**Six-legged walking robot with a gripper arm**

**Who needs it and why**
- Schools and colleges that teach robotics. Pupils program it to walk, find an object, pick it up and carry it.
- Each school keeps a set of robots in daily use, and its own technician repairs them.

**Goals and targets**
- 600 robots a year.
- Mass with battery: 4 kg at most.
- Legs within 600 × 600 mm when standing, to fit a classroom table.
- At least 60 mm free under the belly.
- Payload 100 g at the arm's full reach, which is at least 350 mm from shoulder to fingertips.
- Grips anything from a card to a 45 mm wide block.
- Picks things off the floor ahead of its feet, and works at least 100° to either side without turning its body.
- Runs 0.6 h on a charge, half walking and half arm work, at 74 W on average.

**Must fit**
- Course software runs on a Raspberry Pi 4 (85 × 56 mm, M2.5 holes on 58 × 49 mm). Pupils change its memory card without tools.
- Schools own 12.6 V, 2 A chargers for 11.1 V packs with XT60 connectors.

**Senses and controls**
- Measures distance ahead, shows simple signs to people in front, and has a camera that sees what the gripper does.
- One control stops all motion while the computer stays on.

**Use and repair**
- Dry rooms, smooth desks and floors, several lessons a day.
- Any motor can be replaced with hand tools within 30 minutes.

**Maker**
- A maker of teaching equipment with its own assembly, machining and plastic printing. It has regular suppliers for castings, mouldings, sheet metal, extrusions, circuit boards, cable sets, finishing and catalogue parts.

The designer's answer:

**What the legs must carry**

The robot walks on three legs at a time: two on one side and the middle one on the other. With feet about 139 and 190 mm from the centreline, the middle leg carries 139/(139 + 190) = 42% of the weight. At the 4 kg limit plus payload that is 0.42 × 4.1 × 9.81 = 17 N. This leg sizes all six.

**Three joints in each leg**

Two joints, swing and lift, would save six motors. But the foot would then move on a fixed arc. At 106 mm radius and ±14° of swing it scrubs 106 × (1 − cos 14°) = 3 mm sideways at every step, and raising or tilting the body to aim the arm would drag all the feet. I take three joints: 45 mm from swing to lift, 75 mm to the knee and 138 mm to the foot's tip.

With the thigh raised 35.5° the shin stands upright and the hips are 138 − 75 × sin 35.5° = 94.5 mm up. The lift motor's lever is then only 75 × cos 35.5° = 61 mm, so it needs 17 × 0.061 = 1.04 N m at the mass limit, and 0.86 N m at the estimated 3.3 kg. A 20 kg cm bus servo stalls at 2.0 N m, and I rate it at half. If the robot weighs more than about 3.8 kg, the middle lifts must be stronger. A foot slipping at a friction of 0.6 asks 17 × 0.6 × 0.106 = 1.1 N m of the swing and 1.4 N m of the knee, in short peaks below stall. If it slips inward, the lift sees another 17 × 0.6 × 0.0945 = 1.0 N m and just reaches stall, so at the mass limit that leg can sag for a moment. At 3.3 kg it sees 1.7 N m and holds.

The knee servo could sit in the shin. Its lead would then flex at every step. I put lift and knee servos tail to tail in the thigh, so the shin carries no wiring.

**A body as deep as its servos**

A swing servo hung under a single plate would turn about the plate's edge with 17 N × 120 mm = 2.0 N m, held by three screws no more than 13.5 mm behind that edge, a pull of at least 150 N. Two plates 40 mm apart, one on each face of the servo case, take the leg's moment at the screws, 17 N × 127 mm = 2.2 N m, as a pair of 55 N forces. The battery lies between them. With its leg off, and its plug and six screws out, a swing servo slides outward.

**Folded sheet for the frame**

At 600 robots a year, moulds for every bracket would tie up many tools and make changes slow. Laser-cut and folded 5052-H32 needs none, and a bent leg piece can be replaced alone. Three gauges do: 1.52, 1.9 and 3.04 mm.

The hip is one cross-shaped blank folded into two forks at right angles. If one 21.5 mm arm takes a stalled servo's 2 N m in twist, shear is 3 × 2000/(21.5 × 1.9²) = 77 MPa, or 134 MPa equivalent. In 1.52 mm it would be 209 MPa, above the alloy's yield of about 190. So the hip is 1.9 mm, while thigh and shin channels are 1.52 mm.

Forks are folded 51.5 mm wide for 51.1 mm over the horns, and channels 40.4 mm for 40 mm cases. Press-brake scatter of up to 0.4 mm then does not jam a servo. Of the parts made for this robot, only the feet and finger pads, which need grip, are moulded, in NBR.

**An arm that holds 100 g at full stretch**

Two 125 mm links and a 147 mm hand give 397 mm. With link masses estimated at 140, 140 and 190 g, the shoulder holds 9.81 × (0.14 × 0.09 + 0.14 × 0.215 + 0.19 × 0.30 + 0.1 × 0.388) = 1.4 N m. A 35 kg cm servo, rated 1.7 N m, does it. The elbow needs about 0.7 N m and the wrist 0.23 N m, against 0.85 N m rated from 17 kg cm servos. Forks straddle all three joints.

**A turntable that spares its servo**

Bolted straight to the base servo's horn, the arm would pull at a 14 mm screw circle with 1.4/0.014 = 100 N, and play in the small servo bearings would be magnified at the fingertips. A 6908 bearing, 40 × 62 × 12 mm, takes the moment across about 51 mm, with 27 N. A turned 6061 hub joins its inner ring to the horn. The servo hangs on a springy tongue, so it gives torque and carries hardly any arm weight. Swinging the stretched arm up to 150°/s, half the idle speed, in 0.15 s takes about 0.7 N m of its 1.0 N m.

**Fingers that stay parallel**

One servo turns a toothed crank, which drives a second. Links keep both fingers parallel from 0 to 50 mm. Simple pivoting jaws would need fewer pieces, but would lie askew on a wide block and hold it only by two edges. At rated torque each pad presses with 0.85/(2 × 0.030) = 14 N; 100 g needs about 1 N at a friction of 0.5. The cranks can go 2.5° past touching, so a card is pinched. Both gear centres are set by reamed holes in the 3.04 mm gripper base.

**Energy and wiring**

The run needs 74 × 0.6/0.8 = 55.5 Wh if a fifth of the pack is kept back. A three-cell 5.2 Ah pack holds 58 Wh. An inlet on the robot would add a charging circuit; instead the pack's XT60 is pulled at the left side and goes to the school's charger.

Chaining servos plug to plug would send three stalled motors' 3 × 2.4 = 7.2 A through one small plug. So each leg has a 20 AWG trunk from a 10 A port with an 8 A fuse, which forks to a separate lead for each servo. Trunks are tied at the hip's web and under the thigh, so they flex between ties and not at plugs. The arm's harness runs inside its links.

The computer sits behind the arm under a slotted hood, with an expansion board and a 25 mm fan above it. A red rocker on the rear wall cuts the servo supply only. An ultrasonic sensor looks forward between the plates, an LED matrix sits on the sloping panel above it, and the camera rides on the wrist.

**Assembly and service**

Swing servos, leg harnesses and battery fittings go on the lower plate; the upper plate follows with computer and board. Legs, turntable, arm and hand are built aside and screwed on. The battery slides in last, from the rear.

A leg comes off with eight horn screws, two plugs and two cut ties. The front swing servos are awkward: one top screw of each lies under the display panel, so the turntable must first be loosened by four screws from below. The base servo is the worst: its case screws lie under the hub and the bearing, so the arm comes off and the turntable comes apart.

**Check against the brief**

- Mass 4 kg: met by estimate, 3.3 kg; to be weighed.
- Legs within 600 × 600 mm: met, about 520 × 470 mm with the corner legs at 45°.
- Belly 60 mm: met, 94.5 − 21.9 − 1.65 = 71 mm under the body's screw heads, and 65 mm under those of the hips.
- 100 g at 350 mm: met, 397 mm, with shoulder, elbow and wrist within rating.
- Card to 45 mm: met, 0 to 50 mm.
- Floor pick-up: met. With the upper arm level, the fingertips touch the floor 125 + √(272² − 191²) = 319 mm from the turntable's axis; the front feet reach about 200 mm.
- 100° to either side: met, 120°.
- 0.6 h at 74 W: not shown. Walking takes 91 W and arm work 56 W, and 46 Wh/74 W = 0.62 h, but both draws are estimates. To be tested; above 77 W on average it needs a larger pack.
- Raspberry Pi 4 and chargers: met, with holes on 58 × 49 mm and an 11.1 V pack with an XT60. The card comes out through a window in the hood's rear wall, 18 × 15 mm, but ends 12 mm inside it; if pupils can't grip it there, the window must grow.
- Distance and signs: met, by the ultrasonic sensor and 16 × 8 LEDs.
- Camera on the gripper: to be tested. The fingertips lie about 40 mm below the lens's axis and 96 mm ahead of it, or 78 mm when wide open, so the picture must reach 27° down; otherwise the camera's bracket must tilt.
- Stop control: missed. The rocker stops driven motion only, as there are no brakes. With the drives off only gear friction holds arm and body, and they may sink, perhaps onto a hand. Before release the rocker must instead make every servo hold where it stands, whatever a pupil's program commands, and this must be tried in a crouched step with the arm stretched out sideways, where a middle lift servo has to hold above its rating. Still to be worked out are the circuit that parts the computer from the servo bus and orders the hold, and how long that servo bears it before its stall cut-out trips. The model doesn't have this change yet: its rocker still only cuts the servo supply.
- Motor swap in 30 minutes: to be tested, the base servo first.
- Several lessons a day: open. The life of servo gears, brushes and flexing leads needs an endurance run, and sets which spares a school keeps.
- 600 a year: the chosen processes suit it, but assembly hours are still to be worked out, with 276 M2 screws in the legs alone; not costed.

Some limits remain to be dealt with. Crouched walking raises the middle lift torque to about 1.4 N m even at 3.3 kg, above rating, so it is for short spells. Walking with the arm stretched sideways also overloads that leg's rating, so the arm is folded for long walks. Either the middle lifts get stronger servos, or the controller must cut such spells short, at a time to be worked out from the servo's heating. Joints are unsealed, their travel is limited only in software, which pupils must not be able to override, and each needs its zero calibrated after a servo change. The camera's lead hangs free below the forearm and can snag; it needs clips along the links, which aren't in the model yet.

design.py (build123d, millimetres) builds the pieces and their assembly, and ends with product, the parts list, where each made piece names the folder of its shop programs. Its other words: bodies: what moves as one, the first standing still; joins: how the copies of a body hold; joints: a tree, each at 0 in the pose drawn; loops: pins that close a linkage; couples: gears, screws, belts and cables; cables: drawn only; order: each copy with the way it comes from, and how far; show: about six seconds of the product at work; yearly: how many are made in a year; spec: the ratings, loads, sizes and flows of such a product; drives: what moves each axis; tools: tool points with their payload; balances: it walks, flies, swims or balances. Part 1 of 3:

FILE: design.py
"""Six-legged teaching robot with a five-servo gripper arm. The front is -y, the robot's left is +x."""
import math
from collections import defaultdict

from build123d import *


# Sheet: 5052-H32 in stock gauges
THIN, PLATE, THICK = 1.52, 1.9, 3.04
THICK_BEND = 4  # inside radius in the thick gauge; the others fold at one thickness
M2_HOLE, M25_HOLE, M3_HOLE, CLINCH_HOLE, SMALL_CLINCH_HOLE = 2.4, 2.7, 3.4, 4.2, 3.6
WASHER_T, NUT_H, PILLAR_THREAD = 0.5, 2.4, 8

# Bus servo: z along its shaft with the drive horn up, x toward its tail
SERVO_NOSE, SERVO_TAIL, SERVO_W, CASE_H, HORN_SPAN = 10, 30, 20.14, 40, 51.1
SHELL_Z, SHELL_WALL = (-9.5, 8), 1
HORN_D, HORN_T, HORN_PCD, SHAFT_D, CENTRE_HOLE, HORN_CLEAR = 20, 4, 14, 6, 6.5, 22
SOCKET_W, SOCKET_H, SOCKET_DEPTH, SOCKET_X, SOCKET_Z, PLUG_PROUD = 7.8, 4.5, 4.6, 2, -14.5, 2.2  # JST PH, 3 ways
LEG_CASE_HOLES = [(21, -7), (21, 7), (27.5, 0)]
ARM_CASE_HOLES = [(x, y) for x in (14, 26) for y in (-7.25, 7.25)]
CASE_THREAD, PLUG_GRIP = 6, 0.06  # a plug is so much wider than its socket
CASE, HORN, HORN_LEAD_IN = CASE_H / 2, HORN_SPAN / 2, 0.5
# Forks and channels are folded wider than their servo. It seats on its drive side; on the other, the idler horn slides out along its stub, or the cheek springs in.
FOLD_PLAY = 0.4
SEAT = FOLD_PLAY / 2  # so far a servo lies off the middle
CHANNEL, FORK = CASE + SEAT, HORN + SEAT  # half the room inside

# Harnesses: from each servo port a flat three-core trunk of 20 AWG forks in moulded junctions, so that every servo has a 22 AWG lead and a plug of its own
TRUNK_D, LEAD_D, JUNCTION, JUNCTION_R = 1.8, 1.6, (24, 7, 5), 1
TIE_W, TIE_T, TIE_SLOT = 2.5, 1, (2, 4)
HIP_JUNCTION_AT, BASE_JUNCTION_AT, LINK_JUNCTION_AT = (37, 24), (35, -33), (66, -8)  # from a swing servo's shaft, on the upper plate, in an arm cover

# Legs
COXA, FEMUR, TIBIA = 45, 75, 138
CORNER_HIP, MIDDLE_HIP, CORNER_ANGLE = (52.5, 125), 84, 45
HIP_WEB, HIP_ARM_W, HIP_GUSSET_R = 22, 21.5, 12
TIE_Z, TIE_SPAN = -7, 5.6  # where the trunk is tied to the web
THIGH_START, THIGH_ROOF, THIGH_SKIRT, THIGH_EYE, THIGH_EYE_Z = 16, 10.8, 10.3, 7, -1.5
THIGH_SCOOP_W, THIGH_SCOOP = 32, 3
SHIN_CREST, SHIN_FACE_L, SHIN_FACE_ANGLE = (43.5, 30.2), 59.5, 12
SHIN_SLOT, SHIN_SLOT_START, SHIN_SLOT_PITCH, SHIN_SLOT_ANGLE = (22, 4.8), (14.4, 3), 8, 16
SHIN_VENTS, SHIN_VENT_START, SHIN_VENT_PITCH, SHIN_VENT_W = (31, 31, 23, 16), 18, 8, 5
STIRRUP_SCREWS = [(60.5, 1.5), (92.5, 12.3)]
STIRRUP_WAIST, SOLE_W, SOLE_DEPTH = 100, 30, 16
FOOT_D, FOOT_H = 17, 10
INSERT_D, INSERT_L, INSERT_THREAD = 5, 5.5, 4.8
SOLE = TIBIA - FOOT_H

# Body: z from the middle of the hip servos
BODY_HALF_W, BODY_FRONT, BODY_REAR, TAB_W, TAB_END = 62, 111.5, 116, 22, 14
BODY_PILLARS = [(x, y) for x in (-55, 55) for y in (-66, 66)]
LEAD_SLOT, LEAD_SLOT_AT, OPENING, OPENING_R = (64, 8), (46, 42), (40, 70), 4
MOUTH_Y, MOUTH_R, MOUTH_LEAD_IN = 34.5, 3, 2  # the right slot opens to the edge, so that the trunks go in sideways
GUARD_T, GUARD_LIP, DRIVER_HOLE, FRONT_HOLE = 0.8, 1.5, 7, 6.8
BATTERY, BATTERY_Y, BATTERY_PAD, STRAP_W, STRAP_T, STRAP_PITCH = (43, 135, 26), 42.5, 2, 20, 1, 74
BATTERY_PLUG, BATTERY_SOCKET_L, PLUG_NOSE, PLUG_WALL, POLE_PITCH = (15.5, 8, 17), 13, 7, 0.8, 7.2  # XT60
PLUG_FLANGE, PLUG_SCREWS = (34, 16, 2.5), [(-12.5, 0), (12.5, 0)]  # XT60E-M, for panels
BRACKET_W, BRACKET_H, BRACKET_FOOT, BRACKET_SCREWS = 36, 27, 16, [(-10, -10), (10, -10)]
STOP_PAD = (35, 22)  # keeps the pack's pouch off its end stop
BATTERY_LEADS_X, BATTERY_PLUG_AT, BATTERY_PLUG_Z = 8, (48, 38), 18  # a finger fits on all four sides of the socket
TOP = CASE + PLATE
SONAR_W, SONAR_Z, SONAR_EYE_D, SONAR_EYE_PITCH, SONAR_EYE_OUT, SONAR_EYE_DEPTH = 47, -4, 17, 25, 9, 6
SONAR_HOLES = [(x, z) for x in (-19.5, 19.5) for z in (-8.5, 8.5)]
SONAR_SCREWS = [(x, -103.5) for x in (-9, 9)]

# Computer: Raspberry Pi 4, 85 x 56, M2.5 on 58 x 49, 40-pin header at 2.54
PI_Y, PI_T, PI_SPACER, PI_PILLAR, HEADER_X, HEADER_BASE = 56, 1.4, 5, 11, 24.5, 2.5
PI_HOLES = [(x, y) for x in (-24.5, 24.5) for y in (-29, 29)]
HEAT_SINK, HEAT_SINK_AT = (25, 30, 5), (4.5, 5.5, 2.4)  # between the camera's and the display's socket
FAN, FAN_AT, FAN_WINDOW, FAN_HOLES = (25, 25, 7), (0, 15.5), 21, [(x, y) for x in (-10, 10) for y in (-10, 10)]
CARD_WINDOW, CARD_NOTCH_Y = (18, 15), 93
PI_USB_X, PI_NETWORK_X, PI_PORT_Y = (-19, -1), 17.75, -54.5
BOARD_X, BOARD_Y, BOARD_TONGUE, BOARD_T, BOARD_R = (-43, 28), (-32.5, 43), (-27.5, -54), 1.6, 2
# Servo ports, each (x, y, turn), side by side with their latches free
LEG_PORTS = [(-38.5, y, 90) for y in range(-41, 25, 13)]
ARM_PORTS = [(-19.3, y, 270) for y in (5.5, 18.5)]
SONAR_PORT, MATRIX_PORT, PANEL_PORT, FAN_PORT, BATTERY_PORT = (18, 18), (18, 5.5), (18, -9.5), (12, -1.6), (12, -25.5)
PORT_W, PORT_BACK, PORT_RAMP, PORT_BASE, PORT_RAMP_H, PORT_PIN_H = 11.8, -4.8, (2, 3.7), 3.2, 9.4, 10.9  # JST VH, 3 ways
PORT_PITCH, PORT_PIN, PORT_PIN_HOLE, PORT_LATCH, SERVO_PORT_MATED = 3.96, 1.14, 1.7, (4.2, 5.7), 16.5
FAN_SOCKET, SENSOR_PORT, PANEL_SOCKET = ((2 * ways + 1.9, 4.5, 6) for ways in (2, 4, 6))  # JST PH
PORT_WALL, PORT_FLOOR, PORT_OFFSET, SENSOR_PORT_MATED = 0.6, 1.5, -0.55, 8
SONAR_BACK, SONAR_SOCKET, MATRIX_BACK, MATRIX_SOCKET = 7, (8, 0), 5.5, (10, 0)
TERMINAL, TERMINAL_PITCH, TERMINAL_ENTRY = (10.2, 11, 13), 5.08, 5

# Hood
HOOD_W, HOOD_FRONT, HOOD_REAR, HOOD_H, HOOD_FLANGE, HOOD_BELLY_W = 74, 0, 101, 45.5, 12, 86
HOOD_SCREW_X, HOOD_SCREW_IN, HOOD_FRONT_FOOT_X, HOOD_REAR_FOOT_X, HOOD_FOOT_OUT = 32, 7, 31, 14, 8.5
LID_VENTS = [(x, y) for x in (-21, 21) for y in (18, 36, 64, 82)]
# On the hood's rear wall, each at (x, z) as seen from behind
STOP_AT, MAIN_AT, PANEL_PLAY = (0, 30), (20, 25.3), 0.2
ROCKER, ROCKER_LUGS, TOGGLE, TOGGLE_LUGS, TOGGLE_THREAD = (12.7, 19, 11), 17, (13, 8, 10), 15, (6, 0.75, 7)

# Turntable: deep-groove ball bearing 6908
ARM_Y, POST_R, POST_H, POST_SPACER = -46, 35.5, 23, WASHER_T + NUT_H
BEARING_BORE, BEARING_D, BEARING_H, INNER_RING_D, OUTER_RING_BORE = 40, 62, 12, 46.5, 55.5
DECK_BORE = BEARING_D + 0.02  # a slip fit, which centres the outer ring
RING_D, RING_BORE, RING_LIP = 80, 56, 20  # the lips, so many degrees wide, lie midway between the screws
RING_PINCH = 0.25  # the ring springs down between its lips until it meets its spacers, with about 170 N in all; drawn flat
RING_SPACER_D, RING_SPACER_BORE, RING_SPACER_H = 5, 3.2, BEARING_H - PLATE - RING_PINCH
SPIGOT_D, SPIGOT_H = BEARING_BORE - 0.02, BEARING_H - 0.15  # a slip fit, and short, so that the inner ring is clamped
HUB_FLANGE_D, HUB_CUP_D, HUB_FLOOR, HUB_PILOT, HUB_THREAD = 45, 22, 2, 1, 6
HUB_SCREWS = [(x, y) for x in (-13.5, 13.5) for y in (-10, 10)]
TONGUE_W, TONGUE_ROOT, TONGUE_GAP = 33, 21, 2
DECK_W, DECK_FRONT, PANEL_L, PANEL_LEAN = 72, 55.5, 31.5, 15
MATRIX, MATRIX_DOWN, MATRIX_PROUD, MATRIX_PITCH = (40, 20), 15.5, 4.5, 2.5
MATRIX_HOLES = [(x, y) for x in (-23.5, 23.5) for y in (-7.8, 7.8)]
SHOULDER_H, SHOULDER_W = 33, 22
DECK_Z = TOP + POST_H + 2 * PLATE + POST_SPACER
HUB_SEAT = POST_SPACER + 2 * PLATE - (HORN - CASE)  # from the base horn's face up to the bearing

# Arm
LINK, LINK_W, LINK_PAST, JOGGLE = 125, 30, 16, (27, 38)
COVER_X, COVER_FLANGE_X, COVER_FLANGE = (42, 139), 91, 12.5
COVER_SCREWS, COVER_SCREW_Z = (50, 85), 8.7
WRIST_WEB, WRIST_FACET, WRIST_WEB_W = 38, 27, 42
WRIST_SCREWS = [(y, -11.2) for y in (-7, 7)]
CAMERA_Z, CAMERA_W, CAMERA_H, CAMERA_EAR, CAMERA_WAIST, LENS_D = 38, 34, 41, 15, 8.5, 14
CAMERA_SCREWS, CAMERA_TONGUE_W, CAMERA_TONGUE_END = [(y, 10) for y in (-7, 7)], 25, -4
CAMERA_HOLES = [(y, z) for y in (-10, 10) for z in (-10, 10)]
CAMERA_BACK, CAMERA_SOCKET, CAMERA_CHIP, CAMERA_CHIP_AT = 6.5, (0, -9), (7, 7, 0.8), (0, 3)

# Gripper: two toothed cranks, each with a finger on a parallelogram
MODULE, TEETH, PRESSURE_ANGLE, BACKLASH = 1.5, 18, 20, 0.2
CRANK_X, CRANK_L, CRANK_W, FINGER_PITCH = 63.5, 30, 9, (20, -8)
CRANK_Y = MODULE * TEETH / 2
TOOTH_ROOT = CRANK_Y - 1.45 * MODULE
CRANK_SHUT, CRANK_TOUCH, CRANK_OPEN = 2.5, 5, 67  # past touching, the play is taken up and the pads squeeze
PIVOT_D, PIVOT_PLAY, END_PLAY, BUSH_FLANGE_D, BUSH_BORE = 5, 0.05, 0.2, 7, 3.1
# Both gears are centred in reamed holes of the base: they stray 0.16 together at most, and their backlash allows 0.27
HORN_BUSH_D, HORN_BUSH_PRESS, HORN_BUSH_BORE, HORN_BUSH_L = 22, 0.04, HORN_D + 0.1, 3
POST_SPIGOT_D, POST_SPIGOT_L = PIVOT_D - 0.02, 2.8
PILOT_D, PILOT_L, PILOT_HOLE, HORN_RECESS = 6, 3, 6.03, 1.2
FINGER_L, FINGER_TIP_W, FINGER_LINK_W, PAD_START, PAD_WALL = 52, 6, 8.5, 29, 1.7
FINGER_FACE = -CRANK_Y - CRANK_L * math.sin(math.radians(CRANK_TOUCH))
GRIP_SERVO_H, GRIP_EAR_T, GRIP_SPACER = 40.5, 3, 10
GRIP_EAR_HOLES = [(x, y) for x in (-14, 34) for y in (-5, 5)]  # standard servo, 48 x 10; its eyelets are drawn as plain holes
GRIP_SOCKET_Z = -32

# Stance: each leg's hip, the way its servo points, the way the leg points, and its lift
STANCE, CORNER_LIFT, MIDDLE_LIFT = 94.5, 28, 32
LEGS = {
    "front left": ((CORNER_HIP[0], -CORNER_HIP[1]), -CORNER_ANGLE, -36, CORNER_LIFT),
    "middle left": ((MIDDLE_HIP, 0), 0, -6, MIDDLE_LIFT),
    "rear left": (CORNER_HIP, CORNER_ANGLE, 31, CORNER_LIFT),
    "front right": ((-CORNER_HIP[0], -CORNER_HIP[1]), 180 + CORNER_ANGLE, 202, CORNER_LIFT),
    "middle right": ((-MIDDLE_HIP, 0), 180, 176, MIDDLE_LIFT),
    "rear right": ((-CORNER_HIP[0], CORNER_HIP[1]), 180 - CORNER_ANGLE, 135, CORNER_LIFT),
}
FEED_SIDES = {"front left": -1, "middle left": 1, "rear left": 1, "front right": 1, "middle right": 1, "rear right": -1}  # the side of each swing servo that its harness lies on
BASE_TURN, SHOULDER_LEAN, ELBOW_BEND, WRIST_BEND, CRANK_ANGLE = -81, 14, -91, -13, 8

# Each servo can turn 240 degrees; the controller must keep it within these, and keep the links apart
SWING_RANGE, LIFT_RANGE, KNEE_RANGE = (-45, 45), (-80, 80), (-145, -5)
BASE_RANGE, SHOULDER_RANGE, ELBOW_RANGE, WRIST_RANGE = (-120, 120), (-90, 90), (-110, 110), (-105, 95)  # past 95 the camera meets the forearm


def polar(r, degrees, about=(0, 0)):
    return about[0] + r * math.cos(math.radians(degrees)), about[1] + r * math.sin(math.radians(degrees))


def frame(x=0, y=0, z=0, up=(0, 0, 1), ahead=None):
    """A place whose z points up and whose x points ahead."""
    return Plane((x, y, z), x_dir=ahead or ((0, 1, 0) if up[0] else (1, 0, 0)), z_dir=up).location


def outline(points):
    """A face through corners (x, y) or (x, y, radius)."""
    corners = []
    for k, p in enumerate(points):
        here = Vector(p[:2])
        back, on = ((Vector(q[:2]) - here).normalized() for q in (points[k - 1], points[(k + 1) % len(points)]))
        r, half = p[2] if len(p) > 2 else 0, math.radians(back.get_angle(on)) / 2
        corners.append((here + back * r / math.tan(half), here + (back + on).normalized() * (r / math.sin(half) - r), here + on * r / math.tan(half), r))
    edges = []
    for (start, middle, end, r), following in zip(corners, corners[1:] + corners[:1]):
        if r:
            edges.append(Edge.make_three_point_arc(start, middle, end))
        if (following[0] - end).length > 1e-6:
            edges.append(Edge.make_line(end, following[0]))
    face = Face(Wire(edges))
    return face if face.normal_at().Z > 0 else -face


def folded(points, t, r=None):
    """The section of a folded strip: one of its faces runs through the points, and the metal lies to their left."""
    r, run = r or t, [Vector(p) for p in points]
    left = [Vector(a.Y - b.Y, b.X - a.X).normalized() for a, b in zip(run, run[1:])]
    near, far = [], []
    for p, before, after in zip(run, left[:1] + left, left + left[-1:]):
        turn, q = before.cross(after).Z, p + (before + after) * t / (1 + before.dot(after))
        radii = (0, 0) if abs(turn) < 1e-9 else (r + t, r) if turn > 0 else (r, r + t)
        near.append((p.X, p.Y, radii[0]))
        far.append((q.X, q.Y, radii[1]))
    return outline(near + far[::-1])


def both_sides(half):
    """The corners of a symmetric outline, from those with x > 0."""
    return [*half, *((-p[0], *p[1:]) for p in reversed(half))]


def horn_holes(count=4, centre=CENTRE_HOLE):
    """The holes over a servo horn."""
    with BuildSketch() as holes:
        Circle(centre / 2)
        with PolarLocations(HORN_PCD / 2, count):
            Circle(M2_HOLE / 2)
    return holes.sketch


HORN_HOLES = [polar(HORN_PCD / 2, 90 * k) for k in range(4)]
POSTS = [polar(POST_R, 45 + 90 * k) for k in range(4)]
LID_SCREWS = [(x, y) for y in (HOOD_FRONT + HOOD_SCREW_IN, HOOD_REAR - HOOD_SCREW_IN) for x in (-HOOD_SCREW_X, HOOD_SCREW_X)]
HOOD_FEET = [(s * x, y) for x, y in ((HOOD_FRONT_FOOT_X, HOOD_FRONT - HOOD_FOOT_OUT), (HOOD_REAR_FOOT_X, HOOD_REAR + HOOD_FOOT_OUT)) for s in (-1, 1)]
HIP_SERVOS = [Pos(*hip) * Rot(0, 0, way + 180) for hip, way, _, _ in LEGS.values()]
HIP_JUNCTIONS = {leg: at * Pos(HIP_JUNCTION_AT[0], FEED_SIDES[leg] * HIP_JUNCTION_AT[1]) * Rot(0, 0, 180 + FEED_SIDES[leg] * CORNER_ANGLE) for leg, at in zip(LEGS, HIP_SERVOS)}
BASE_JUNCTION = Pos(*BASE_JUNCTION_AT) * Rot(0, 0, -90)
JUNCTION_SLOTS = [Pos(0, s * (JUNCTION[1] + TIE_SLOT[0]) / 2) * Rot(0, 0, 90) for s in (-1, 1)]
BRACKETS = [Pos(0, BATTERY_Y - BATTERY[1] / 2 - BATTERY_PAD), Pos(*BATTERY_PLUG_AT) * Rot(0, 0, -90)]  # the pack's end stop, and the holder of its plug
THIGH_HOLES = [*LEG_CASE_HOLES, *((FEMUR - x, z) for x, z in LEG_CASE_HOLES)]
FINGER_LINK_PIVOT = (CRANK_X + FINGER_PITCH[0], CRANK_Y + FINGER_PITCH[1])
GRIP_BASE_HOLES = [(CRANK_X + y, x - CRANK_Y) for x, y in GRIP_EAR_HOLES]
PANEL = Plane((0, -DECK_FRONT, PLATE), x_dir=(1, 0, 0), z_dir=(0, *polar(1, 180 - PANEL_LEAN)))
SHIN_FACE = Plane((SHIN_CREST[0], 0, SHIN_CREST[1]), x_dir=(1, 0, 0), z_dir=(0, 0, 1)).rotated((0, SHIN_FACE_ANGLE, 0))


# ---------------------------------------------------------------- body


def body_outline():
    """What both body plates share: the outline with six servo tabs, and the holes for servos and pillars."""
    tab_end = polar(TAB_END, 180 + CORNER_ANGLE, CORNER_HIP)
    outer, inner = (polar(TAB_W / 2, CORNER_ANGLE + turn, tab_end) for turn in (-90, 90))
    quarter = [(MIDDLE_HIP - TAB_END, TAB_W / 2, 2), (BODY_HALF_W, TAB_W / 2 + 4, 4), (BODY_HALF_W, 74, 10), (*polar(10, 180 + CORNER_ANGLE, outer), 3), (*outer, 2), (*inner, 2)]
    front, rear = ([*quarter, (inner[0] - inner[1] + end, end, 3)] for end in (BODY_FRONT, BODY_REAR))
    with BuildSketch() as plate:
        add(outline(both_sides([*((x, -y, r) for x, y, r in reversed(front)), *rear])))
        with Locations(*HIP_SERVOS), Locations(*LEG_CASE_HOLES):
            Circle(M2_HOLE / 2, mode=Mode.SUBTRACT)
        with Locations(*BODY_PILLARS):
            Circle(M3_HOLE / 2, mode=Mode.SUBTRACT)
    return plate.sketch


def make_lower_plate():
    with BuildPart() as plate:
        extrude(body_outline(), PLATE)
        with BuildSketch():
            with Locations((0, BATTERY_Y)), GridLocations(BATTERY[0] + STRAP_T, STRAP_PITCH, 2, 2):  # strap slots
                SlotOverall(STRAP_W + 4, 3, rotation=90)
            with Locations(*BRACKETS), Locations(*BRACKET_SCREWS):
                Circle(M3_HOLE / 2)
            with Locations((0, ARM_Y)), Locations(*POSTS):  # for the driver, under the turntable's pillars
                Circle(DRIVER_HOLE / 2)
            with Locations(*HIP_JUNCTIONS.values()), Locations(*JUNCTION_SLOTS):  # for the junctions' ties
                RectangleRounded(*TIE_SLOT, 0.6)
            spots = [(x, y) for x in (-41, 41) for y in range(-66, 67, 22) if x < 0 or abs(y - BATTERY_PLUG_AT[1]) > BRACKET_W / 2]
            with Locations(*(p for p in spots if all((at.position - Vector(p)).length > JUNCTION[0] / 2 for at in HIP_JUNCTIONS.values()))):  # lightening slots
                SlotOverall(18, 9)
            with Locations((0, -68)), GridLocations(0, 18, 1, 3):
                SlotOverall(30, 8)
        extrude(amount=PLATE, mode=Mode.SUBTRACT)
    return plate.part


def lead_slot(grow=0, end=BODY_HALF_W):
    """The slot for the leg trunks, with its mouth out to x = -end, and so much larger all round."""
    x, y, half, reach = -LEAD_SLOT_AT[0], LEAD_SLOT_AT[1], LEAD_SLOT[1] / 2 + grow, LEAD_SLOT[0] / 2 + grow
    front, rear = ([(x + half, y + s * reach, half), (x - half, y + s * reach, half), (x - half, MOUTH_Y + s * half, MOUTH_R - grow), (-end, MOUTH_Y + s * half)] for s in (-1, 1))
    return outline([*rear, *reversed(front)])


def make_upper_plate():
    with BuildPart() as plate:
        extrude(body_outline(), PLATE)
        with BuildSketch():
            with Locations((0, ARM_Y)):  # room for the base servo and the leads
                RectangleRounded(*OPENING, OPENING_R)
            add(lead_slot())
            with Locations(LEAD_SLOT_AT):
                SlotOverall(*LEAD_SLOT, rotation=90)
            with Locations(BASE_JUNCTION), Locations(*JUNCTION_SLOTS):  # for the junction's tie
                RectangleRounded(*TIE_SLOT, 0.6)
            with Locations((0, PI_Y)), GridLocations(0, 14, 1, 4):  # vents under the computer
                SlotOverall(32, 6)
            with Locations((0, CARD_NOTCH_Y)):  # for a finger under the memory card
                RectangleRounded(*CARD_WINDOW, 4)
            with Locations((0, SONAR_SCREWS[0][1])):
                Circle(FRONT_HOLE / 2)
            with Locations((0, -38)), GridLocations(112, 14, 2, 2):
                Circle(2)
            with Locations((0, ARM_Y)), Locations(*POSTS):
                Circle(M3_HOLE / 2)
            with Locations((0, PI_Y)), Locations(*PI_HOLES):
                Circle(M25_HOLE / 2)
            with Locations(*SONAR_SCREWS):
                Circle(M3_HOLE / 2)
            with Locations(*HOOD_FEET):
                Circle(CLINCH_HOLE / 2)
        extrude(amount=PLATE, mode=Mode.SUBTRACT)
        fillet(plate.edges().filter_by(Axis.Z).sort_by_distance((-BODY_HALF_W, MOUTH_Y, 0))[:2], MOUTH_LEAD_IN)
    return plate.part


def make_sonar_bracket():
    front = -BODY_FRONT - THIN
    with BuildPart() as bracket:
        extrude(Plane.YZ * folded([(SONAR_SCREWS[0][1] + 6, CASE), (front, CASE), (front, -CASE)], THIN), SONAR_W / 2, both=True)
        fillet(bracket.edges().filter_by(Axis.Y).group_by(Axis.Z)[0], 2)
        with BuildSketch(Plane.XZ.offset(BODY_FRONT)):
            with Locations((0, SONAR_Z)):
                with GridLocations(SONAR_EYE_PITCH, 0, 2, 1):
                    Circle(SONAR_EYE_D / 2 + 0.2)
                with Locations(*SONAR_HOLES):
                    Circle(M2_HOLE / 2)
                with Locations((0, 9.5)):  # window over the pins of the sonar's socket
                    RectangleRounded(9, 4, 1)
        extrude(amount=THIN, mode=Mode.SUBTRACT)
        with BuildSketch(Plane.XY.offset(CASE)):
            with Locations(*SONAR_SCREWS):
                Circle(CLINCH_HOLE / 2)
            with Locations((0, SONAR_SCREWS[0][1])):
                Circle(FRONT_HOLE / 2)
        extrude(amount=-THIN, mode=Mode.SUBTRACT)
    return bracket.part


def make_battery_bracket():
    """An angle whose face lies at y = 0: one stops the pack, and another holds the XT60E-M plug."""
    with BuildPart() as bracket:
        extrude(Plane.YZ * folded([(-BRACKET_FOOT, 0), (0, 0), (0, BRACKET_H)], PLATE), BRACKET_W / 2, both=True)
        fillet(bracket.edges().filter_by(Axis.Y).group_by(Axis.Z)[-1] + bracket.edges().filter_by(Axis.Z).group_by(Axis.Y)[0], 3)
        with BuildSketch(Plane.XZ), Locations((0, BATTERY_PLUG_Z)):
            RectangleRounded(BATTERY_PLUG[0] + 0.6, BATTERY_PLUG[1] + 0.6, 0.8)
            with Locations(*PLUG_SCREWS):
                Circle(CLINCH_HOLE / 2)
        with BuildSketch(), Locations(*BRACKET_SCREWS):
            Circle(CLINCH_HOLE / 2)
        extrude(amount=PLATE, mode=Mode.SUBTRACT)
    return bracket.part


def hood_section():
    """A hood wall from the side: its inner face at y = 0, the foot outward to -y, the lid's flange inward."""
    return folded([(-HOOD_FOOT_OUT - 4.5, 0), (0, 0), (0, HOOD_H - THIN), (HOOD_FLANGE, HOOD_H - THIN)], THIN)


def make_hood_front():
    foot = (HOOD_FRONT_FOOT_X - 4.5, HOOD_FRONT_FOOT_X + 4.5)
    with BuildPart() as wall:
        extrude(Plane.YZ * hood_section(), HOOD_W / 2, both=True)
        arch = [(foot[0], -1), (foot[0], 27, 8), (15, HOOD_H - 8, 5)]  # the computer's ports face through the arch
        edge = [(HOOD_W / 2, HOOD_H + 1), (HOOD_W / 2, HOOD_H - 5, 5), (foot[1], 22, 5), (foot[1], -1)]
        extrude(Plane.XZ * outline(both_sides(edge[::-1])), 20, both=True, mode=Mode.INTERSECT)
        extrude(Plane.XZ * outline(both_sides(arch)), 20, both=True, mode=Mode.SUBTRACT)
        fillet([e for end in (0, -1) for e in wall.edges().filter_by(Axis.Z).group_by(Axis.Y)[end]], 2)
        with BuildSketch(), Locations((0, -HOOD_FOOT_OUT)), GridLocations(2 * HOOD_FRONT_FOOT_X, 0, 2, 1):
            Circle(M3_HOLE / 2)
        extrude(amount=THIN, mode=Mode.SUBTRACT)
        with BuildSketch(Plane.XY.offset(HOOD_H)), Locations((0, HOOD_SCREW_IN)), GridLocations(2 * HOOD_SCREW_X, 0, 2, 1):
            Circle(CLINCH_HOLE / 2)
        extrude(amount=-THIN, mode=Mode.SUBTRACT)
    return wall.part


def make_hood_rear():
    foot = HOOD_REAR_FOOT_X + 5
    with BuildPart() as wall:
        extrude(Plane.YZ * hood_section(), HOOD_BELLY_W / 2, both=True)
        edge = [(foot, -1), (foot, 4.5, 1), (33, 4.5, 1), (35, 7.5, 1), (HOOD_BELLY_W / 2, 7.5, 2), (HOOD_BELLY_W / 2, 28, 10), (HOOD_W / 2, HOOD_H - 4, 2), (HOOD_W / 2, HOOD_H + 1)]
        extrude(Plane.XZ * outline(both_sides(edge)), 20, both=True, mode=Mode.INTERSECT)
        card = [(CARD_WINDOW[0] / 2, -1), (CARD_WINDOW[0] / 2, CARD_WINDOW[1], 4)]  # the memory card comes out between the feet
        extrude(Plane.XZ * outline(both_sides(card)), 20, both=True, mode=Mode.SUBTRACT)
        fillet([e for end in (0, -1) for e in wall.edges().filter_by(Axis.Z).group_by(Axis.Y)[end]], 2)
        with BuildSketch(Plane.XZ):
            with Locations((0, HOOD_H - 11)), GridLocations(43, 0, 2, 1):
                SlotOverall(24, 7)
            with Locations(STOP_AT):
                Rectangle(ROCKER[0] + PANEL_PLAY, ROCKER[1] + PANEL_PLAY)
            with Locations(MAIN_AT):
                Circle((TOGGLE_THREAD[0] + PANEL_PLAY) / 2)
        extrude(amount=THIN, mode=Mode.SUBTRACT)
        with BuildSketch(), Locations((0, -HOOD_FOOT_OUT)), GridLocations(2 * HOOD_REAR_FOOT_X, 0, 2, 1):
            Circle(M3_HOLE / 2)
        extrude(amount=THIN, mode=Mode.SUBTRACT)
        with BuildSketch(Plane.XY.offset(HOOD_H)), Locations((0, HOOD_SCREW_IN)), GridLocations(2 * HOOD_SCREW_X, 0, 2, 1):
            Circle(CLINCH_HOLE / 2)
        extrude(amount=-THIN, mode=Mode.SUBTRACT)
    return wall.part


def make_hood_lid():
    middle = (HOOD_FRONT + HOOD_REAR) / 2
    with BuildPart() as lid:
        with BuildSketch():
            with Locations((0, middle)):
                RectangleRounded(HOOD_W, HOOD_REAR - HOOD_FRONT - 3, 4)
                SlotOverall(74, 3.5, rotation=90, mode=Mode.SUBTRACT)
                with GridLocations(26, 42, 2, 2):
                    Circle(1.3, mode=Mode.SUBTRACT)
            with Locations(*LID_VENTS):
                SlotOverall(20, 4.5, mode=Mode.SUBTRACT)
            with Locations(*LID_SCREWS):
                Circle(M3_HOLE / 2, mode=Mode.SUBTRACT)
        extrude(amount=THIN)
    return lid.part


def board_outline():
    """A tongue runs forward beside the computer's USB ports, to give the leg ports room."""
    (right, left), (front, rear), (inner, tip) = BOARD_X, BOARD_Y, BOARD_TONGUE
    return outline([(*corner, BOARD_R) for corner in ((right, tip), (inner, tip), (inner, front), (left, front), (left, rear), (right, rear))])


def make_expansion_board():
    with BuildPart() as board:
        with BuildSketch():
            add(board_outline())
            with Locations(*PI_HOLES):
                Circle(M25_HOLE / 2, mode=Mode.SUBTRACT)
            with Locations(FAN_AT):
                Circle(FAN_WINDOW / 2, mode=Mode.SUBTRACT)
                with Locations(*FAN_HOLES):
                    Circle(M25_HOLE / 2, mode=Mode.SUBTRACT)
            with Locations(*(Pos(x, y) * Rot(0, 0, turn) for x, y, turn in LEG_PORTS + ARM_PORTS)), GridLocations(PORT_PITCH, 0, 3, 1):
                Circle(PORT_PIN_HOLE / 2, mode=Mode.SUBTRACT)
        extrude(amount=BOARD_T)
    return board.part


# ---------------------------------------------------------------- legs


def make_hip_cross():
    """One blank folded into two forks: inward over the swing servo, outward over the lift servo.
    A stalled servo twists one arm with 2 N m, which is 135 MPa in this gauge."""
    half, out = HIP_ARM_W / 2, FORK + PLATE
    with BuildPart() as hip:
        extrude(Plane.XZ * folded([(0, FORK), (HIP_WEB, FORK), (HIP_WEB, -FORK), (0, -FORK)], PLATE), half, both=True)
        extrude(folded([(COXA, out), (HIP_WEB, out), (HIP_WEB, -out), (COXA, -out)], PLATE), half, both=True)
        with BuildSketch(Plane.YZ.offset(HIP_WEB)):
            Rectangle(2 * (half + HIP_GUSSET_R), 2 * (half + HIP_GUSSET_R))
            with GridLocations(2 * (half + HIP_GUSSET_R), 2 * (half + HIP_GUSSET_R), 2, 2):
                Circle(HIP_GUSSET_R, mode=Mode.SUBTRACT)
        extrude(amount=PLATE)
        with BuildSketch(Plane.YZ.offset(HIP_WEB)), Locations((0, TIE_Z)), GridLocations(TIE_SPAN + TIE_SLOT[0], 0, 2, 1):  # for the trunk's tie
            RectangleRounded(*TIE_SLOT, 0.6)
        extrude(amount=PLATE, mode=Mode.SUBTRACT)
        ears = [Plane.XY.offset(FORK), Plane.XY.offset(-out), Plane.XZ.offset(FORK), Plane.XZ.offset(-out)]
        with BuildSketch(*ears[:2]):
            Circle(half)
        with BuildSketch(*ears[2:]), Locations((COXA, 0)):
            Circle(half)
        extrude(amount=PLATE)
        with BuildSketch(*ears[:2]):
            add(horn_holes())
            with Locations((HIP_WEB - 7.5, 0)), GridLocations(0, 11, 1, 2):
                Circle(1.6)
        with BuildSketch(*ears[2:]):
            with Locations((COXA, 0)):
                add(horn_holes())
            with Locations((HIP_WEB + 9.5, 0)):
                Circle(1.6)
        extrude(amount=PLATE, mode=Mode.SUBTRACT)
    return hip.part


def make_thigh():
    """A channel that holds the lift and the knee servo tail to tail."""
    with BuildPart() as thigh:
        section = folded([(-CHANNEL, -THIGH_SKIRT), (-CHANNEL, THIGH_ROOF), (CHANNEL, THIGH_ROOF), (CHANNEL, -THIGH_SKIRT)], THIN)
        extrude(Plane.YZ.offset(THIGH_START) * section, FEMUR - 2 * THIGH_START)
        fillet(thigh.edges().filter_by(Axis.Y).group_by(Axis.Z)[0], 2)
        with BuildSketch(Plane.XZ):
            with Locations(*THIGH_HOLES):
                Circle(M2_HOLE / 2)
            with Locations((FEMUR / 2, THIGH_EYE_Z)):
                Circle(THIGH_EYE / 2)
        extrude(amount=FORK, both=True, mode=Mode.SUBTRACT)
        radius = THIGH_SCOOP / 2 + THIGH_SCOOP_W**2 / (8 * THIGH_SCOOP)
        with BuildSketch(Plane.XY.offset(THIGH_ROOF)), Locations((FEMUR / 2, 0)), GridLocations(FEMUR - 2 * (THIGH_START + THIGH_SCOOP - radius), 0, 2, 1):
            Circle(radius)
        extrude(amount=THIN, mode=Mode.SUBTRACT)
    return thigh.part


def make_shin():
    """A slotted channel; x runs from the knee to the foot, z outward."""
    out, chin = FORK + THIN, polar(SHIN_FACE_L, -SHIN_FACE_ANGLE, SHIN_CREST)
    inward, outward = -90 - SHIN_FACE_ANGLE, 90 - SHIN_FACE_ANGLE
    with BuildPart() as shin:
        section = folded([(out, -70), (out, 0), (-out, 0), (-out, -70)], THIN)
        extrude(SHIN_FACE * (Plane.YZ.offset(-70) * section), 70 + SHIN_FACE_L)
        crest = [polar(2 * THIN + 0.1, inward, SHIN_CREST), polar(1, outward, SHIN_CREST)]  # the fold ends square
        side = [(-19.5, 6, 4), (-9.5, 16.5, 4), *crest, polar(1, outward, chin), (*polar(9.5, inward, chin), 2), (62, -3.2, 5), (51.5, -3.8, 5), (-5.5, -19, 4), (-14.5, -13.5, 4)]
        extrude(Plane.XZ * outline(side), out, both=True, mode=Mode.INTERSECT)
        with BuildSketch(Plane.XZ):
            add(horn_holes())
            with Locations(*(polar(k * SHIN_SLOT_PITCH, SHIN_SLOT_ANGLE, SHIN_SLOT_START) for k in range(4))):
                SlotOverall(*SHIN_SLOT, rotation=90 + SHIN_SLOT_ANGLE)
            add(outline([(42.3, 21, 1.5), (52, 19, 2), (55.7, 5.3, 1.5), (47.7, 1.6, 1.5)]))
            add(outline([(57.3, 17.6, 1.5), (79, 12.4, 1.5), (60, 6.6, 1.5)]))
            with Locations(*STIRRUP_SCREWS, tuple((a + b) / 2 for a, b in zip(*STIRRUP_SCREWS))):
                Circle(M2_HOLE / 2)
        extrude(amount=out, both=True, mode=Mode.SUBTRACT)
        with BuildSketch(SHIN_FACE):
            for k, length in enumerate(SHIN_VENTS):
                with Locations((SHIN_VENT_START + k * SHIN_VENT_PITCH, 0)):
                    SlotOverall(length, SHIN_VENT_W, rotation=90)
        extrude(amount=-THIN, mode=Mode.SUBTRACT)
    return shin.part


def make_stirrup():
    """Sits inside the shin, with the same play as a servo, and carries the foot."""
    half = SOLE_DEPTH / 2
    with BuildPart() as stirrup:
        section = folded([(50, -HORN), (STIRRUP_WAIST, -HORN), (SOLE, -SOLE_W / 2), (SOLE, SOLE_W / 2), (STIRRUP_WAIST, HORN), (50, HORN)], THIN)
        extrude(section, 20, both=True)
        side = [(53, -4, 1.5), (STIRRUP_WAIST - 2, -6.8), (STIRRUP_WAIST + 2, -6.8), (SOLE - 4, -half), (SOLE + 1, -half), (SOLE + 1, half), (SOLE - 4, half), (STIRRUP_WAIST + 2, 14), (STIRRUP_WAIST - 2, 14), (90, 16.4, 3), (78, 9.5, 3), (57.5, 4.8, 2)]
        extrude(Plane.XZ * outline(side), FORK, both=True, mode=Mode.INTERSECT)
        with BuildSketch(Plane.XZ), Locations(*STIRRUP_SCREWS):
            Circle(SMALL_CLINCH_HOLE / 2)
        extrude(amount=FORK, both=True, mode=Mode.SUBTRACT)
        with BuildSketch(Plane.YZ.offset(SOLE)):
            Circle(M3_HOLE / 2)
            with GridLocations(14, 0, 2, 1):
                Circle(M2_HOLE / 2)
        extrude(amount=-THIN, mode=Mode.SUBTRACT)
    return stirrup.part


def make_foot():
    """A rubber dome, moulded over its insert; its flat lies at z = 0."""
    with BuildPart() as foot:
        with BuildSketch(Plane.XZ):
            add(outline([(0, 0), (FOOT_D / 2, 0), (FOOT_D / 2, FOOT_H, FOOT_D / 2), (0, FOOT_H)]))
        revolve(axis=Axis.Z)
        revolve(Plane.XZ * insert_section(), Axis.Z, mode=Mode.SUBTRACT)
    return foot.part


def insert_section():
    # The knurl that keeps the insert from turning is drawn smooth
    r = INSERT_D / 2
    return outline([(0, 0), (r, 0), (r, INSERT_L - 1.5), (r + 1, INSERT_L - 1.5), (r + 1, INSERT_L - 0.6), (0, INSERT_L + 0.4)])


# ---------------------------------------------------------------- turntable


def make_servo_plate():
    """Carries the base servo on a tongue that is stiff to its torque, but leaves the arm's weight to the bearing."""
    size = 2 * POSTS[0][0] + 10
    with BuildPart() as plate:
        with BuildSketch():
            RectangleRounded(size, size, 5)
            SlotCenterPoint((0, (TONGUE_ROOT - HORN_CLEAR / 2) / 2), (0, 0), HORN_CLEAR, mode=Mode.SUBTRACT)
            with Locations((0, TONGUE_ROOT - size / 2)), GridLocations(TONGUE_W + TONGUE_GAP, 0, 2, 1):
                SlotOverall(size, TONGUE_GAP, rotation=90, mode=Mode.SUBTRACT)
            with Locations(*POSTS):
                Circle(M3_HOLE / 2, mode=Mode.SUBTRACT)
            with Locations(Rot(0, 0, -90)), Locations(*ARM_CASE_HOLES):
                Circle(M2_HOLE / 2, mode=Mode.SUBTRACT)
        extrude(amount=PLATE)
    return plate.part


def make_deck():
    """Its bore centres the turntable bearing; its sloping front is the display's panel."""
    with BuildPart() as deck:
        chin = polar(PANEL_L, -90 - PANEL_LEAN, (-DECK_FRONT, PLATE))
        extrude(Plane.YZ * folded([(0, PLATE), (-DECK_FRONT, PLATE), chin], PLATE), DECK_W / 2, both=True)
        with BuildSketch():
            Circle(RING_D / 2)
        extrude(amount=PLATE)
        with BuildSketch():
            Circle(DECK_BORE / 2)
            with Locations(*POSTS):
                Circle(M3_HOLE / 2)
            with Locations((0, 10 - DECK_FRONT)):
                with GridLocations(28, 0, 2, 1):
                    SlotOverall(18, 4)
                with GridLocations(62, 0, 2, 1):
                    Circle(2)
        extrude(amount=PLATE, mode=Mode.SUBTRACT)
        with BuildSketch(PANEL):
            with Locations((0, -MATRIX_DOWN)):
                Rectangle(MATRIX[0] + 0.5, MATRIX[1] + 0.5)
                with Locations(*MATRIX_HOLES):
                    Circle(M25_HOLE / 2)
            with Locations((0, -PANEL_L)), GridLocations(DECK_W, 0, 2, 1):
                Rectangle(11, 11, rotation=45)
        extrude(amount=-PLATE, mode=Mode.SUBTRACT)
    return deck.part


def make_seat_ring():
    """Lies under the deck, as the shoulder of the bearing's outer ring."""
    with BuildPart() as ring:
        with BuildSketch():
            Circle(RING_D / 2)
            Circle(RING_BORE / 2, mode=Mode.SUBTRACT)
            with Locations(*POSTS):
                Circle(M3_HOLE / 2, mode=Mode.SUBTRACT)
        extrude(amount=PLATE)
    return ring.part


def make_clamp_ring():
    """Presses on the bearing with four lips; from screw to screw it is a leaf spring."""
    with BuildPart() as ring:
        with BuildSketch():
            Circle(RING_D / 2)
            Circle(RING_BORE / 2, mode=Mode.SUBTRACT)
            with Locations(*POSTS):
                Circle(M3_HOLE / 2, mode=Mode.SUBTRACT)
            relief, reach = (BEARING_D - RING_BORE) / 2 + 1, 45 - RING_LIP / 2 - 4
            for turn in range(0, 360, 90):
                SlotArc(Edge.make_three_point_arc(*(polar(POST_R, turn + a) for a in (-22, 0, 22))), 3, mode=Mode.SUBTRACT)
                SlotArc(Edge.make_three_point_arc(*(polar((BEARING_D - relief) / 2, turn + 45 + a) for a in (-reach, 0, reach))), relief, mode=Mode.SUBTRACT)
        extrude(amount=THIN)
    return ring.part


def make_ring_spacer():
    with BuildPart() as post:
        with BuildSketch():
            Circle(RING_SPACER_D / 2)
            Circle(RING_SPACER_BORE / 2, mode=Mode.SUBTRACT)
        extrude(amount=RING_SPACER_H)
    return post.part


def make_hub():
    """Takes the base horn in its pilot, z = 0, and the inner ring of bearing 6908 on its spigot."""
    top, lead = HUB_SEAT + SPIGOT_H, 0.5
    with BuildPart() as hub:
        section = [(CENTRE_HOLE / 2, 0), (HORN_D / 2 + 0.05, 0), (HORN_D / 2 + 0.05, 0.3 - HUB_PILOT), (HORN_D / 2 + 0.35, -HUB_PILOT), (HUB_FLANGE_D / 2, -HUB_PILOT), (HUB_FLANGE_D / 2, HUB_SEAT), (SPIGOT_D / 2, HUB_SEAT)]
        section += [(SPIGOT_D / 2, top - lead), (SPIGOT_D / 2 - lead, top), (HUB_CUP_D / 2, top), (HUB_CUP_D / 2, HUB_FLOOR), (CENTRE_HOLE / 2, HUB_FLOOR)]
        revolve(Plane.XZ * outline(section), Axis.Z)
        with Locations(*HORN_HOLES):
            Cylinder(M2_HOLE / 2, 2 * HUB_FLOOR, mode=Mode.SUBTRACT)
        with Locations((0, 0, top)), Locations(*HUB_SCREWS):
            Cylinder(1.5, 2 * HUB_THREAD, mode=Mode.SUBTRACT)
            Cylinder(1.25, 2 * (HUB_THREAD + 2), mode=Mode.SUBTRACT)
    return hub.part


def make_shoulder_bracket():
    """A fork for the shoulder servo; its round foot clamps the bearing's inner ring."""
    top = SHOULDER_H - HORN_D / 2 - 0.8
    with BuildPart() as bracket:
        extrude(Plane.YZ * folded([(CHANNEL, top), (CHANNEL, THIN), (-CHANNEL, THIN), (-CHANNEL, top)], THIN), SHOULDER_W / 2, both=True)
        fillet(bracket.edges().filter_by(Axis.Y).group_by(Axis.Z)[-1], 2)
        with BuildSketch():
            Circle(INNER_RING_D / 2)
            RectangleRounded(INNER_RING_D + 10, 2 * (CASE - 3.5), 2, mode=Mode.INTERSECT)
        extrude(amount=THIN)
        with BuildSketch():
            Circle(5)
            with Locations(*HUB_SCREWS):
                Circle(M3_HOLE / 2)
        extrude(amount=THIN, mode=Mode.SUBTRACT)
        with BuildSketch(Plane.XZ), Locations(*((y, SHOULDER_H - x) for x, y in ARM_CASE_HOLES), *((x, 12.5) for x in (-5, 5)), (0, 9.5)):
            Circle(M2_HOLE / 2)
        extrude(amount=FORK, both=True, mode=Mode.SUBTRACT)
    return bracket.part


# ---------------------------------------------------------------- arm


def make_arm_plate():
    """One side of the upper arm or forearm: it takes a horn at x = 0 and a servo's case at x = LINK."""
    half = LINK_W / 2
    with BuildPart() as plate:
        extrude(folded([(0, FORK), (JOGGLE[0], FORK), (JOGGLE[1], CASE), (LINK + LINK_PAST, CASE)], THIN), half, both=True)
        fillet(plate.edges().filter_by(Axis.Y).group_by(Axis.X)[-1], 3)
        with BuildSketch(Plane.XZ.offset(-FORK)):
            Circle(half)
        extrude(amount=-THIN)
        with BuildSketch(Plane.XZ):
            add(horn_holes(8))
            with Locations((LINK, 0)):
                Circle(HORN_CLEAR / 2)
            with Locations(*((LINK - x, z) for x, z in ARM_CASE_HOLES)):
                Circle(M2_HOLE / 2)
            with Locations(*((x, s * COVER_SCREW_Z) for x in COVER_SCREWS for s in (-1, 1))):
                Circle(M3_HOLE / 2)
            with Locations((sum(COVER_SCREWS) / 2, 0)):
                SlotOverall(25, 5.4)
        extrude(amount=-FORK - THIN, mode=Mode.SUBTRACT)
    return plate.part

def make_arm_cover():
    """Closes a link above or below, and ties its two plates."""
    top, flat = LINK_W / 2, CASE - 2 * THIN
    with BuildPart() as cover:
        section = folded([(CASE, top - COVER_FLANGE), (CASE, top), (-CASE, top), (-CASE, top - COVER_FLANGE)], THIN)
        extrude(Plane.YZ.offset(COVER_X[0]) * section, COVER_FLANGE_X - COVER_X[0])
        fillet(cover.edges().filter_by(Axis.Y).group_by(Axis.Z)[0], 2)
        edge, plug = CASE - 0.5, LINK - SOCKET_X
        half = [(flat - 1, COVER_FLANGE_X), (flat - 1, COVER_FLANGE_X + 2, 0.8), (edge, COVER_FLANGE_X + 2, 1), (edge, plug - 8, 1), (9, plug - 8, 2), (9, plug + 8, 2), (edge, plug + 8, 1), (edge, COVER_X[1], 2)]
        extrude(Plane.XY.offset(top) * outline([(p[1], p[0], *p[2:]) for p in both_sides(half)]), -THIN)
        with BuildSketch(Plane.XY.offset(top)):
            with Locations((80, 0)):
                SlotOverall(36, 5.4)
            with Locations((54, 0), (LINK + 8, 0)):
                Circle(1.6)
        extrude(amount=-THIN, mode=Mode.SUBTRACT)
        with BuildSketch(Plane.XZ), Locations(*((x, COVER_SCREW_Z) for x in COVER_SCREWS)):
            Circle(CLINCH_HOLE / 2)
        extrude(amount=CASE, both=True, mode=Mode.SUBTRACT)
    return cover.part


def make_wrist_bracket():
    half, out = LINK_W / 2, FORK + THIN
    with BuildPart() as bracket:
        extrude(folded([(0, -out), (WRIST_FACET, -out), (WRIST_WEB, -WRIST_WEB_W / 2), (WRIST_WEB, WRIST_WEB_W / 2), (WRIST_FACET, out), (0, out)], THIN), half, both=True)
        with BuildSketch(Plane.XZ.offset(FORK), Plane.XZ.offset(-out)):
            Circle(half)
        extrude(amount=THIN)
        extrude(Plane.XZ * horn_holes(8), out, both=True, mode=Mode.SUBTRACT)
        with BuildSketch(Plane.YZ.offset(WRIST_WEB)), Locations(*WRIST_SCREWS, *CAMERA_SCREWS):
            Circle(M3_HOLE / 2)
        extrude(amount=-THIN, mode=Mode.SUBTRACT)
    return bracket.part


def make_camera_bracket():
    """An eared channel round the camera, with a tongue down the inside of the wrist bracket; its front lies at x = 0."""
    half, low, high = CAMERA_W / 2, CAMERA_Z - CAMERA_H / 2, CAMERA_Z + CAMERA_H / 2
    with BuildPart() as bracket:
        extrude(Plane.XY.offset(low) * folded([(-CAMERA_EAR, -half), (0, -half), (0, half), (-CAMERA_EAR, half)], PLATE), CAMERA_H)
        side = [(1, low), (1, high), (-CAMERA_EAR, high, 3.4), (-CAMERA_EAR, high - 7, 3.4), (-CAMERA_WAIST, high - 11, 5), (-CAMERA_WAIST, low + 11, 5), (-CAMERA_EAR, low + 7, 3.4), (-CAMERA_EAR, low, 3.4)]
        extrude(Plane.XZ * outline(side), half, both=True, mode=Mode.INTERSECT)
        extrude(Plane.YZ * outline(both_sides([(CAMERA_TONGUE_W / 2, CAMERA_TONGUE_END, 2), (CAMERA_TONGUE_W / 2, low)])), -PLATE)
        with BuildSketch(Plane.YZ):
            with Locations((0, CAMERA_Z)):
                Circle(LENS_D / 2 + 0.5)
                with Locations(*CAMERA_HOLES):
                    Circle(M2_HOLE / 2)
            with Locations(*CAMERA_SCREWS):
                Circle(CLINCH_HOLE / 2)
        extrude(amount=-PLATE, mode=Mode.SUBTRACT)
        with BuildSketch(Plane.XZ), Locations((3.8 - CAMERA_EAR, CAMERA_Z)), GridLocations(0, CAMERA_H - 7.4, 1, 2):
            Circle(1.5)
        extrude(amount=half, both=True, mode=Mode.SUBTRACT)
    return bracket.part


# ---------------------------------------------------------------- gripper


def make_gripper_base():
    """Carries the gripper servo, the idle crank and the links; its flange is screwed to the wrist bracket."""
    top, neck, (link_x, link_y) = -WASHER_T, 14, FINGER_LINK_PIVOT
    start = WRIST_WEB + THICK + THICK_BEND + 1
    with BuildPart() as base:
        extrude(Plane.XZ * folded([(start, top), (WRIST_WEB, top), (WRIST_WEB, -17)], THICK, THICK_BEND), neck, both=True)
        right, left = min(y for _, y in GRIP_BASE_HOLES) - 4.7, max(y for _, y in GRIP_BASE_HOLES) + 4.7
        shape = [(start, -neck), (start + 2, -neck, 2), (CRANK_X - 12, right, 4), (CRANK_X + 11, right, 4), (CRANK_X + 17, -15, 4), (link_x + 5.6, -link_y - 5.6, 4), (link_x + 5.6, link_y + 5.6, 4), (CRANK_X + 17, 15, 4), (CRANK_X + 11, left, 4), (CRANK_X - 12, left, 4), (start + 2, neck, 2), (start, neck)]
        extrude(Plane.XY.offset(top) * outline(shape), -THICK)
        with BuildSketch(Plane.XY.offset(top)):
            with Locations((CRANK_X, -CRANK_Y)):
                Circle(HORN_BUSH_D / 2)
            with Locations((CRANK_X, CRANK_Y), (link_x, -link_y), (link_x, link_y)):
                Circle(PIVOT_D / 2)
            with Locations(*GRIP_BASE_HOLES):
                Circle(1.5)
        extrude(amount=-THICK, mode=Mode.SUBTRACT)
        with BuildSketch(Plane.YZ.offset(WRIST_WEB)), Locations(*WRIST_SCREWS):
            Circle(1.5)
        extrude(amount=THICK, mode=Mode.SUBTRACT)
    return base.part


def tooth_flank(middle, side):
    """Root, base, pitch and tip points of one involute flank of the tooth at that angle."""
    pitch, alpha = MODULE * TEETH / 2, math.radians(PRESSURE_ANGLE)
    base, involute = pitch * math.cos(alpha), lambda a: math.tan(a) - a
    half = lambda r: math.degrees((math.pi * MODULE - BACKLASH) / (4 * pitch) + involute(alpha) - involute(math.acos(min(base / r, 1))))
    return [polar(r, middle + side * half(r)) for r in (pitch - 0.85 * MODULE, base, pitch + 0.2 * MODULE, pitch + MODULE)]


def toothed_sector(teeth):
    """A crank's hub with teeth at these angles, counter-clockwise; the gaps are round at the root."""
    edges = []
    flanks = [(tooth_flank(a, -1), tooth_flank(a, 1)) for a in teeth]
    for k, (rise, fall) in enumerate(flanks):
        edges += [Edge.make_line(*rise[:2]), Edge.make_three_point_arc(*rise[1:]), Edge.make_line(rise[3], fall[3]), Edge.make_three_point_arc(*fall[:0:-1]), Edge.make_line(fall[1], fall[0])]
        if k + 1 < len(teeth):
            edges.append(Edge.make_three_point_arc(fall[0], polar(TOOTH_ROOT, teeth[k] + 180 / TEETH), flanks[k + 1][0][0]))
    edges.append(Edge.make_three_point_arc(flanks[-1][1][0], polar(math.hypot(*flanks[0][0][0]), (teeth[0] + teeth[-1]) / 2 + 180), flanks[0][0][0]))
    face = Face(Wire(edges))
    return face if face.normal_at().Z > 0 else -face


DRIVE_TEETH = [80 + k * 360 / TEETH for k in range(6)]
IDLE_TEETH = [170 + k * 360 / TEETH for k in range(7)]


def crank_outline(teeth):
    with BuildSketch() as crank:
        add(toothed_sector(teeth))
        SlotCenterPoint((CRANK_L / 2, 0), (CRANK_L, 0), CRANK_W)
        fillet([v for v in crank.vertices() if abs(abs(v.Y) - CRANK_W / 2) < 0.01 and 0 < v.X < CRANK_L / 2], 3)
        with Locations((CRANK_L, 0)):
            Circle(PIVOT_D / 2, mode=Mode.SUBTRACT)
    return crank.sketch


def make_drive_crank():
    with BuildPart() as crank:
        extrude(crank_outline(DRIVE_TEETH), THICK)
        extrude(horn_holes(centre=PILOT_HOLE), THICK, mode=Mode.SUBTRACT)
    return crank.part


def make_idle_crank():
    with BuildPart() as crank:
        extrude(crank_outline(IDLE_TEETH), THICK)
        Cylinder(PIVOT_D / 2, 2 * THICK, mode=Mode.SUBTRACT)
    return crank.part


def make_finger():
    """Its crank's pin is at the origin; turned over, it is the other finger."""
    inner = FINGER_FACE + PAD_WALL
    outer = inner + FINGER_TIP_W
    with BuildPart() as finger:
        with BuildSketch():
            SlotCenterPoint((FINGER_PITCH[0] / 2, FINGER_PITCH[1] / 2), FINGER_PITCH, CRANK_W + 1)
            add(outline([(FINGER_PITCH[0] - 2, FINGER_PITCH[1] - 4), (PAD_START - 3, inner, 4), (FINGER_L, inner, 2.5), (FINGER_L, outer, 2.5), (PAD_START - 2, outer, 4), (FINGER_PITCH[0] + 1, FINGER_PITCH[1] + 4.9)]))
            Circle(M3_HOLE / 2, mode=Mode.SUBTRACT)
            with Locations(FINGER_PITCH):
                Circle(PIVOT_D / 2, mode=Mode.SUBTRACT)
        extrude(amount=THICK / 2, both=True)
    return finger.part


def make_finger_pad():
    """Rubber, moulded over the finger's tip."""
    inner, outer, end = FINGER_FACE, FINGER_FACE + FINGER_TIP_W + 2 * PAD_WALL, FINGER_L + PAD_WALL
    with BuildPart() as pad:
        extrude(outline([(PAD_START, inner), (end, inner, 4), (end, outer, 4), (PAD_START, outer)]), THICK / 2 + PAD_WALL, both=True)
        fillet([e for e in pad.edges() if abs(e.center().Z) > THICK / 2 and e.center().X > PAD_START + 1], PAD_WALL)
        add(make_finger(), mode=Mode.SUBTRACT)
    return pad.part


def make_finger_link():
    with BuildPart() as link:
        with BuildSketch():
            SlotCenterPoint((CRANK_L / 2, 0), (CRANK_L, 0), FINGER_LINK_W)
            with Locations((0, 0), (CRANK_L, 0)):
                Circle(1.6, mode=Mode.SUBTRACT)
        extrude(amount=PLATE)
    return link.part


def make_pivot_bush():
    """Clamped by the pivot's screw, so that the eye turns on brass with a set end play."""
    r, top = (PIVOT_D - PIVOT_PLAY) / 2, WASHER_T + THICK + END_PLAY
    with BuildPart() as bush:
        revolve(Plane.XZ * outline([(BUSH_BORE / 2, 0), (BUSH_FLANGE_D / 2, 0), (BUSH_FLANGE_D / 2, WASHER_T), (r, WASHER_T), (r, top - 0.3), (r - 0.3, top), (BUSH_BORE / 2, top)]), Axis.Z)
    return bush.part


def make_idle_post():
    """A pivot bush with a spigot, which stands in a reamed hole of the base."""
    r, lead = POST_SPIGOT_D / 2, 0.3
    with BuildPart() as post:
        add(make_pivot_bush())
        revolve(Plane.XZ * outline([(BUSH_BORE / 2, 0), (BUSH_BORE / 2, -POST_SPIGOT_L), (r - lead, -POST_SPIGOT_L), (r, lead - POST_SPIGOT_L), (r, 0)]), Axis.Z)
    return post.part


def make_horn_bush():
    """Pressed into the base; it centres the gripper servo by its horn, and takes the gears' thrust."""
    inner, outer, lead = HORN_BUSH_BORE / 2, (HORN_BUSH_D + HORN_BUSH_PRESS) / 2, 0.3
    with BuildPart() as bush:
        revolve(Plane.XZ * outline([(inner, 0), (outer, 0), (outer, HORN_BUSH_L - lead), (outer - lead, HORN_BUSH_L), (inner, HORN_BUSH_L)]), Axis.Z)
    return bush.part


# ---------------------------------------------------------------- bought units

UP = (Align.CENTER, Align.CENTER, Align.MIN)
DOWN = (Align.CENTER, Align.CENTER, Align.MAX)
SOCKETS = {
    "nose": frame(-SERVO_NOSE, 0, SOCKET_Z, (-1, 0, 0), (0, -1, 0)),
    1: frame(SOCKET_X, SERVO_W / 2, SOCKET_Z, (0, 1, 0), (-1, 0, 0)),
    -1: frame(SOCKET_X, -SERVO_W / 2, SOCKET_Z, (0, -1, 0), (1, 0, 0)),
}
SONAR_PLUG = frame(*SONAR_SOCKET, SENSOR_PORT[2] - SONAR_BACK, (0, 0, -1))
MATRIX_PLUG = frame(*MATRIX_SOCKET, SENSOR_PORT[2] - MATRIX_BACK, (0, 0, -1))
CAMERA_PLUG = frame(*CAMERA_SOCKET, SENSOR_PORT[2] - CAMERA_BACK, (0, 0, -1))
GRIP_SOCKET = frame(-3, SERVO_W / 2, GRIP_SOCKET_Z, (0, 1, 0), (-1, 0, 0))


def servo_outline(less=0):
    nose, tail, half = less - SERVO_NOSE, SERVO_TAIL - less, SERVO_W / 2 - less
    return outline([(nose, -half, 4 - less), (tail, -half, 1.6 - less), (tail, half, 1.6 - less), (nose, half, 4 - less)])


def plug_outline(width=SOCKET_W, height=SOCKET_H):
    """A plug with its key."""
    return outline(both_sides([(width / 2, -height / 2), (width / 2, height / 2 - 0.7), (1.5, height / 2 - 0.7), (1.5, height / 2)]))


def port_mouth(size, grip=0):
    return plug_outline(size[0] - 2 * PORT_WALL + grip, size[1] - 2 * PORT_WALL)
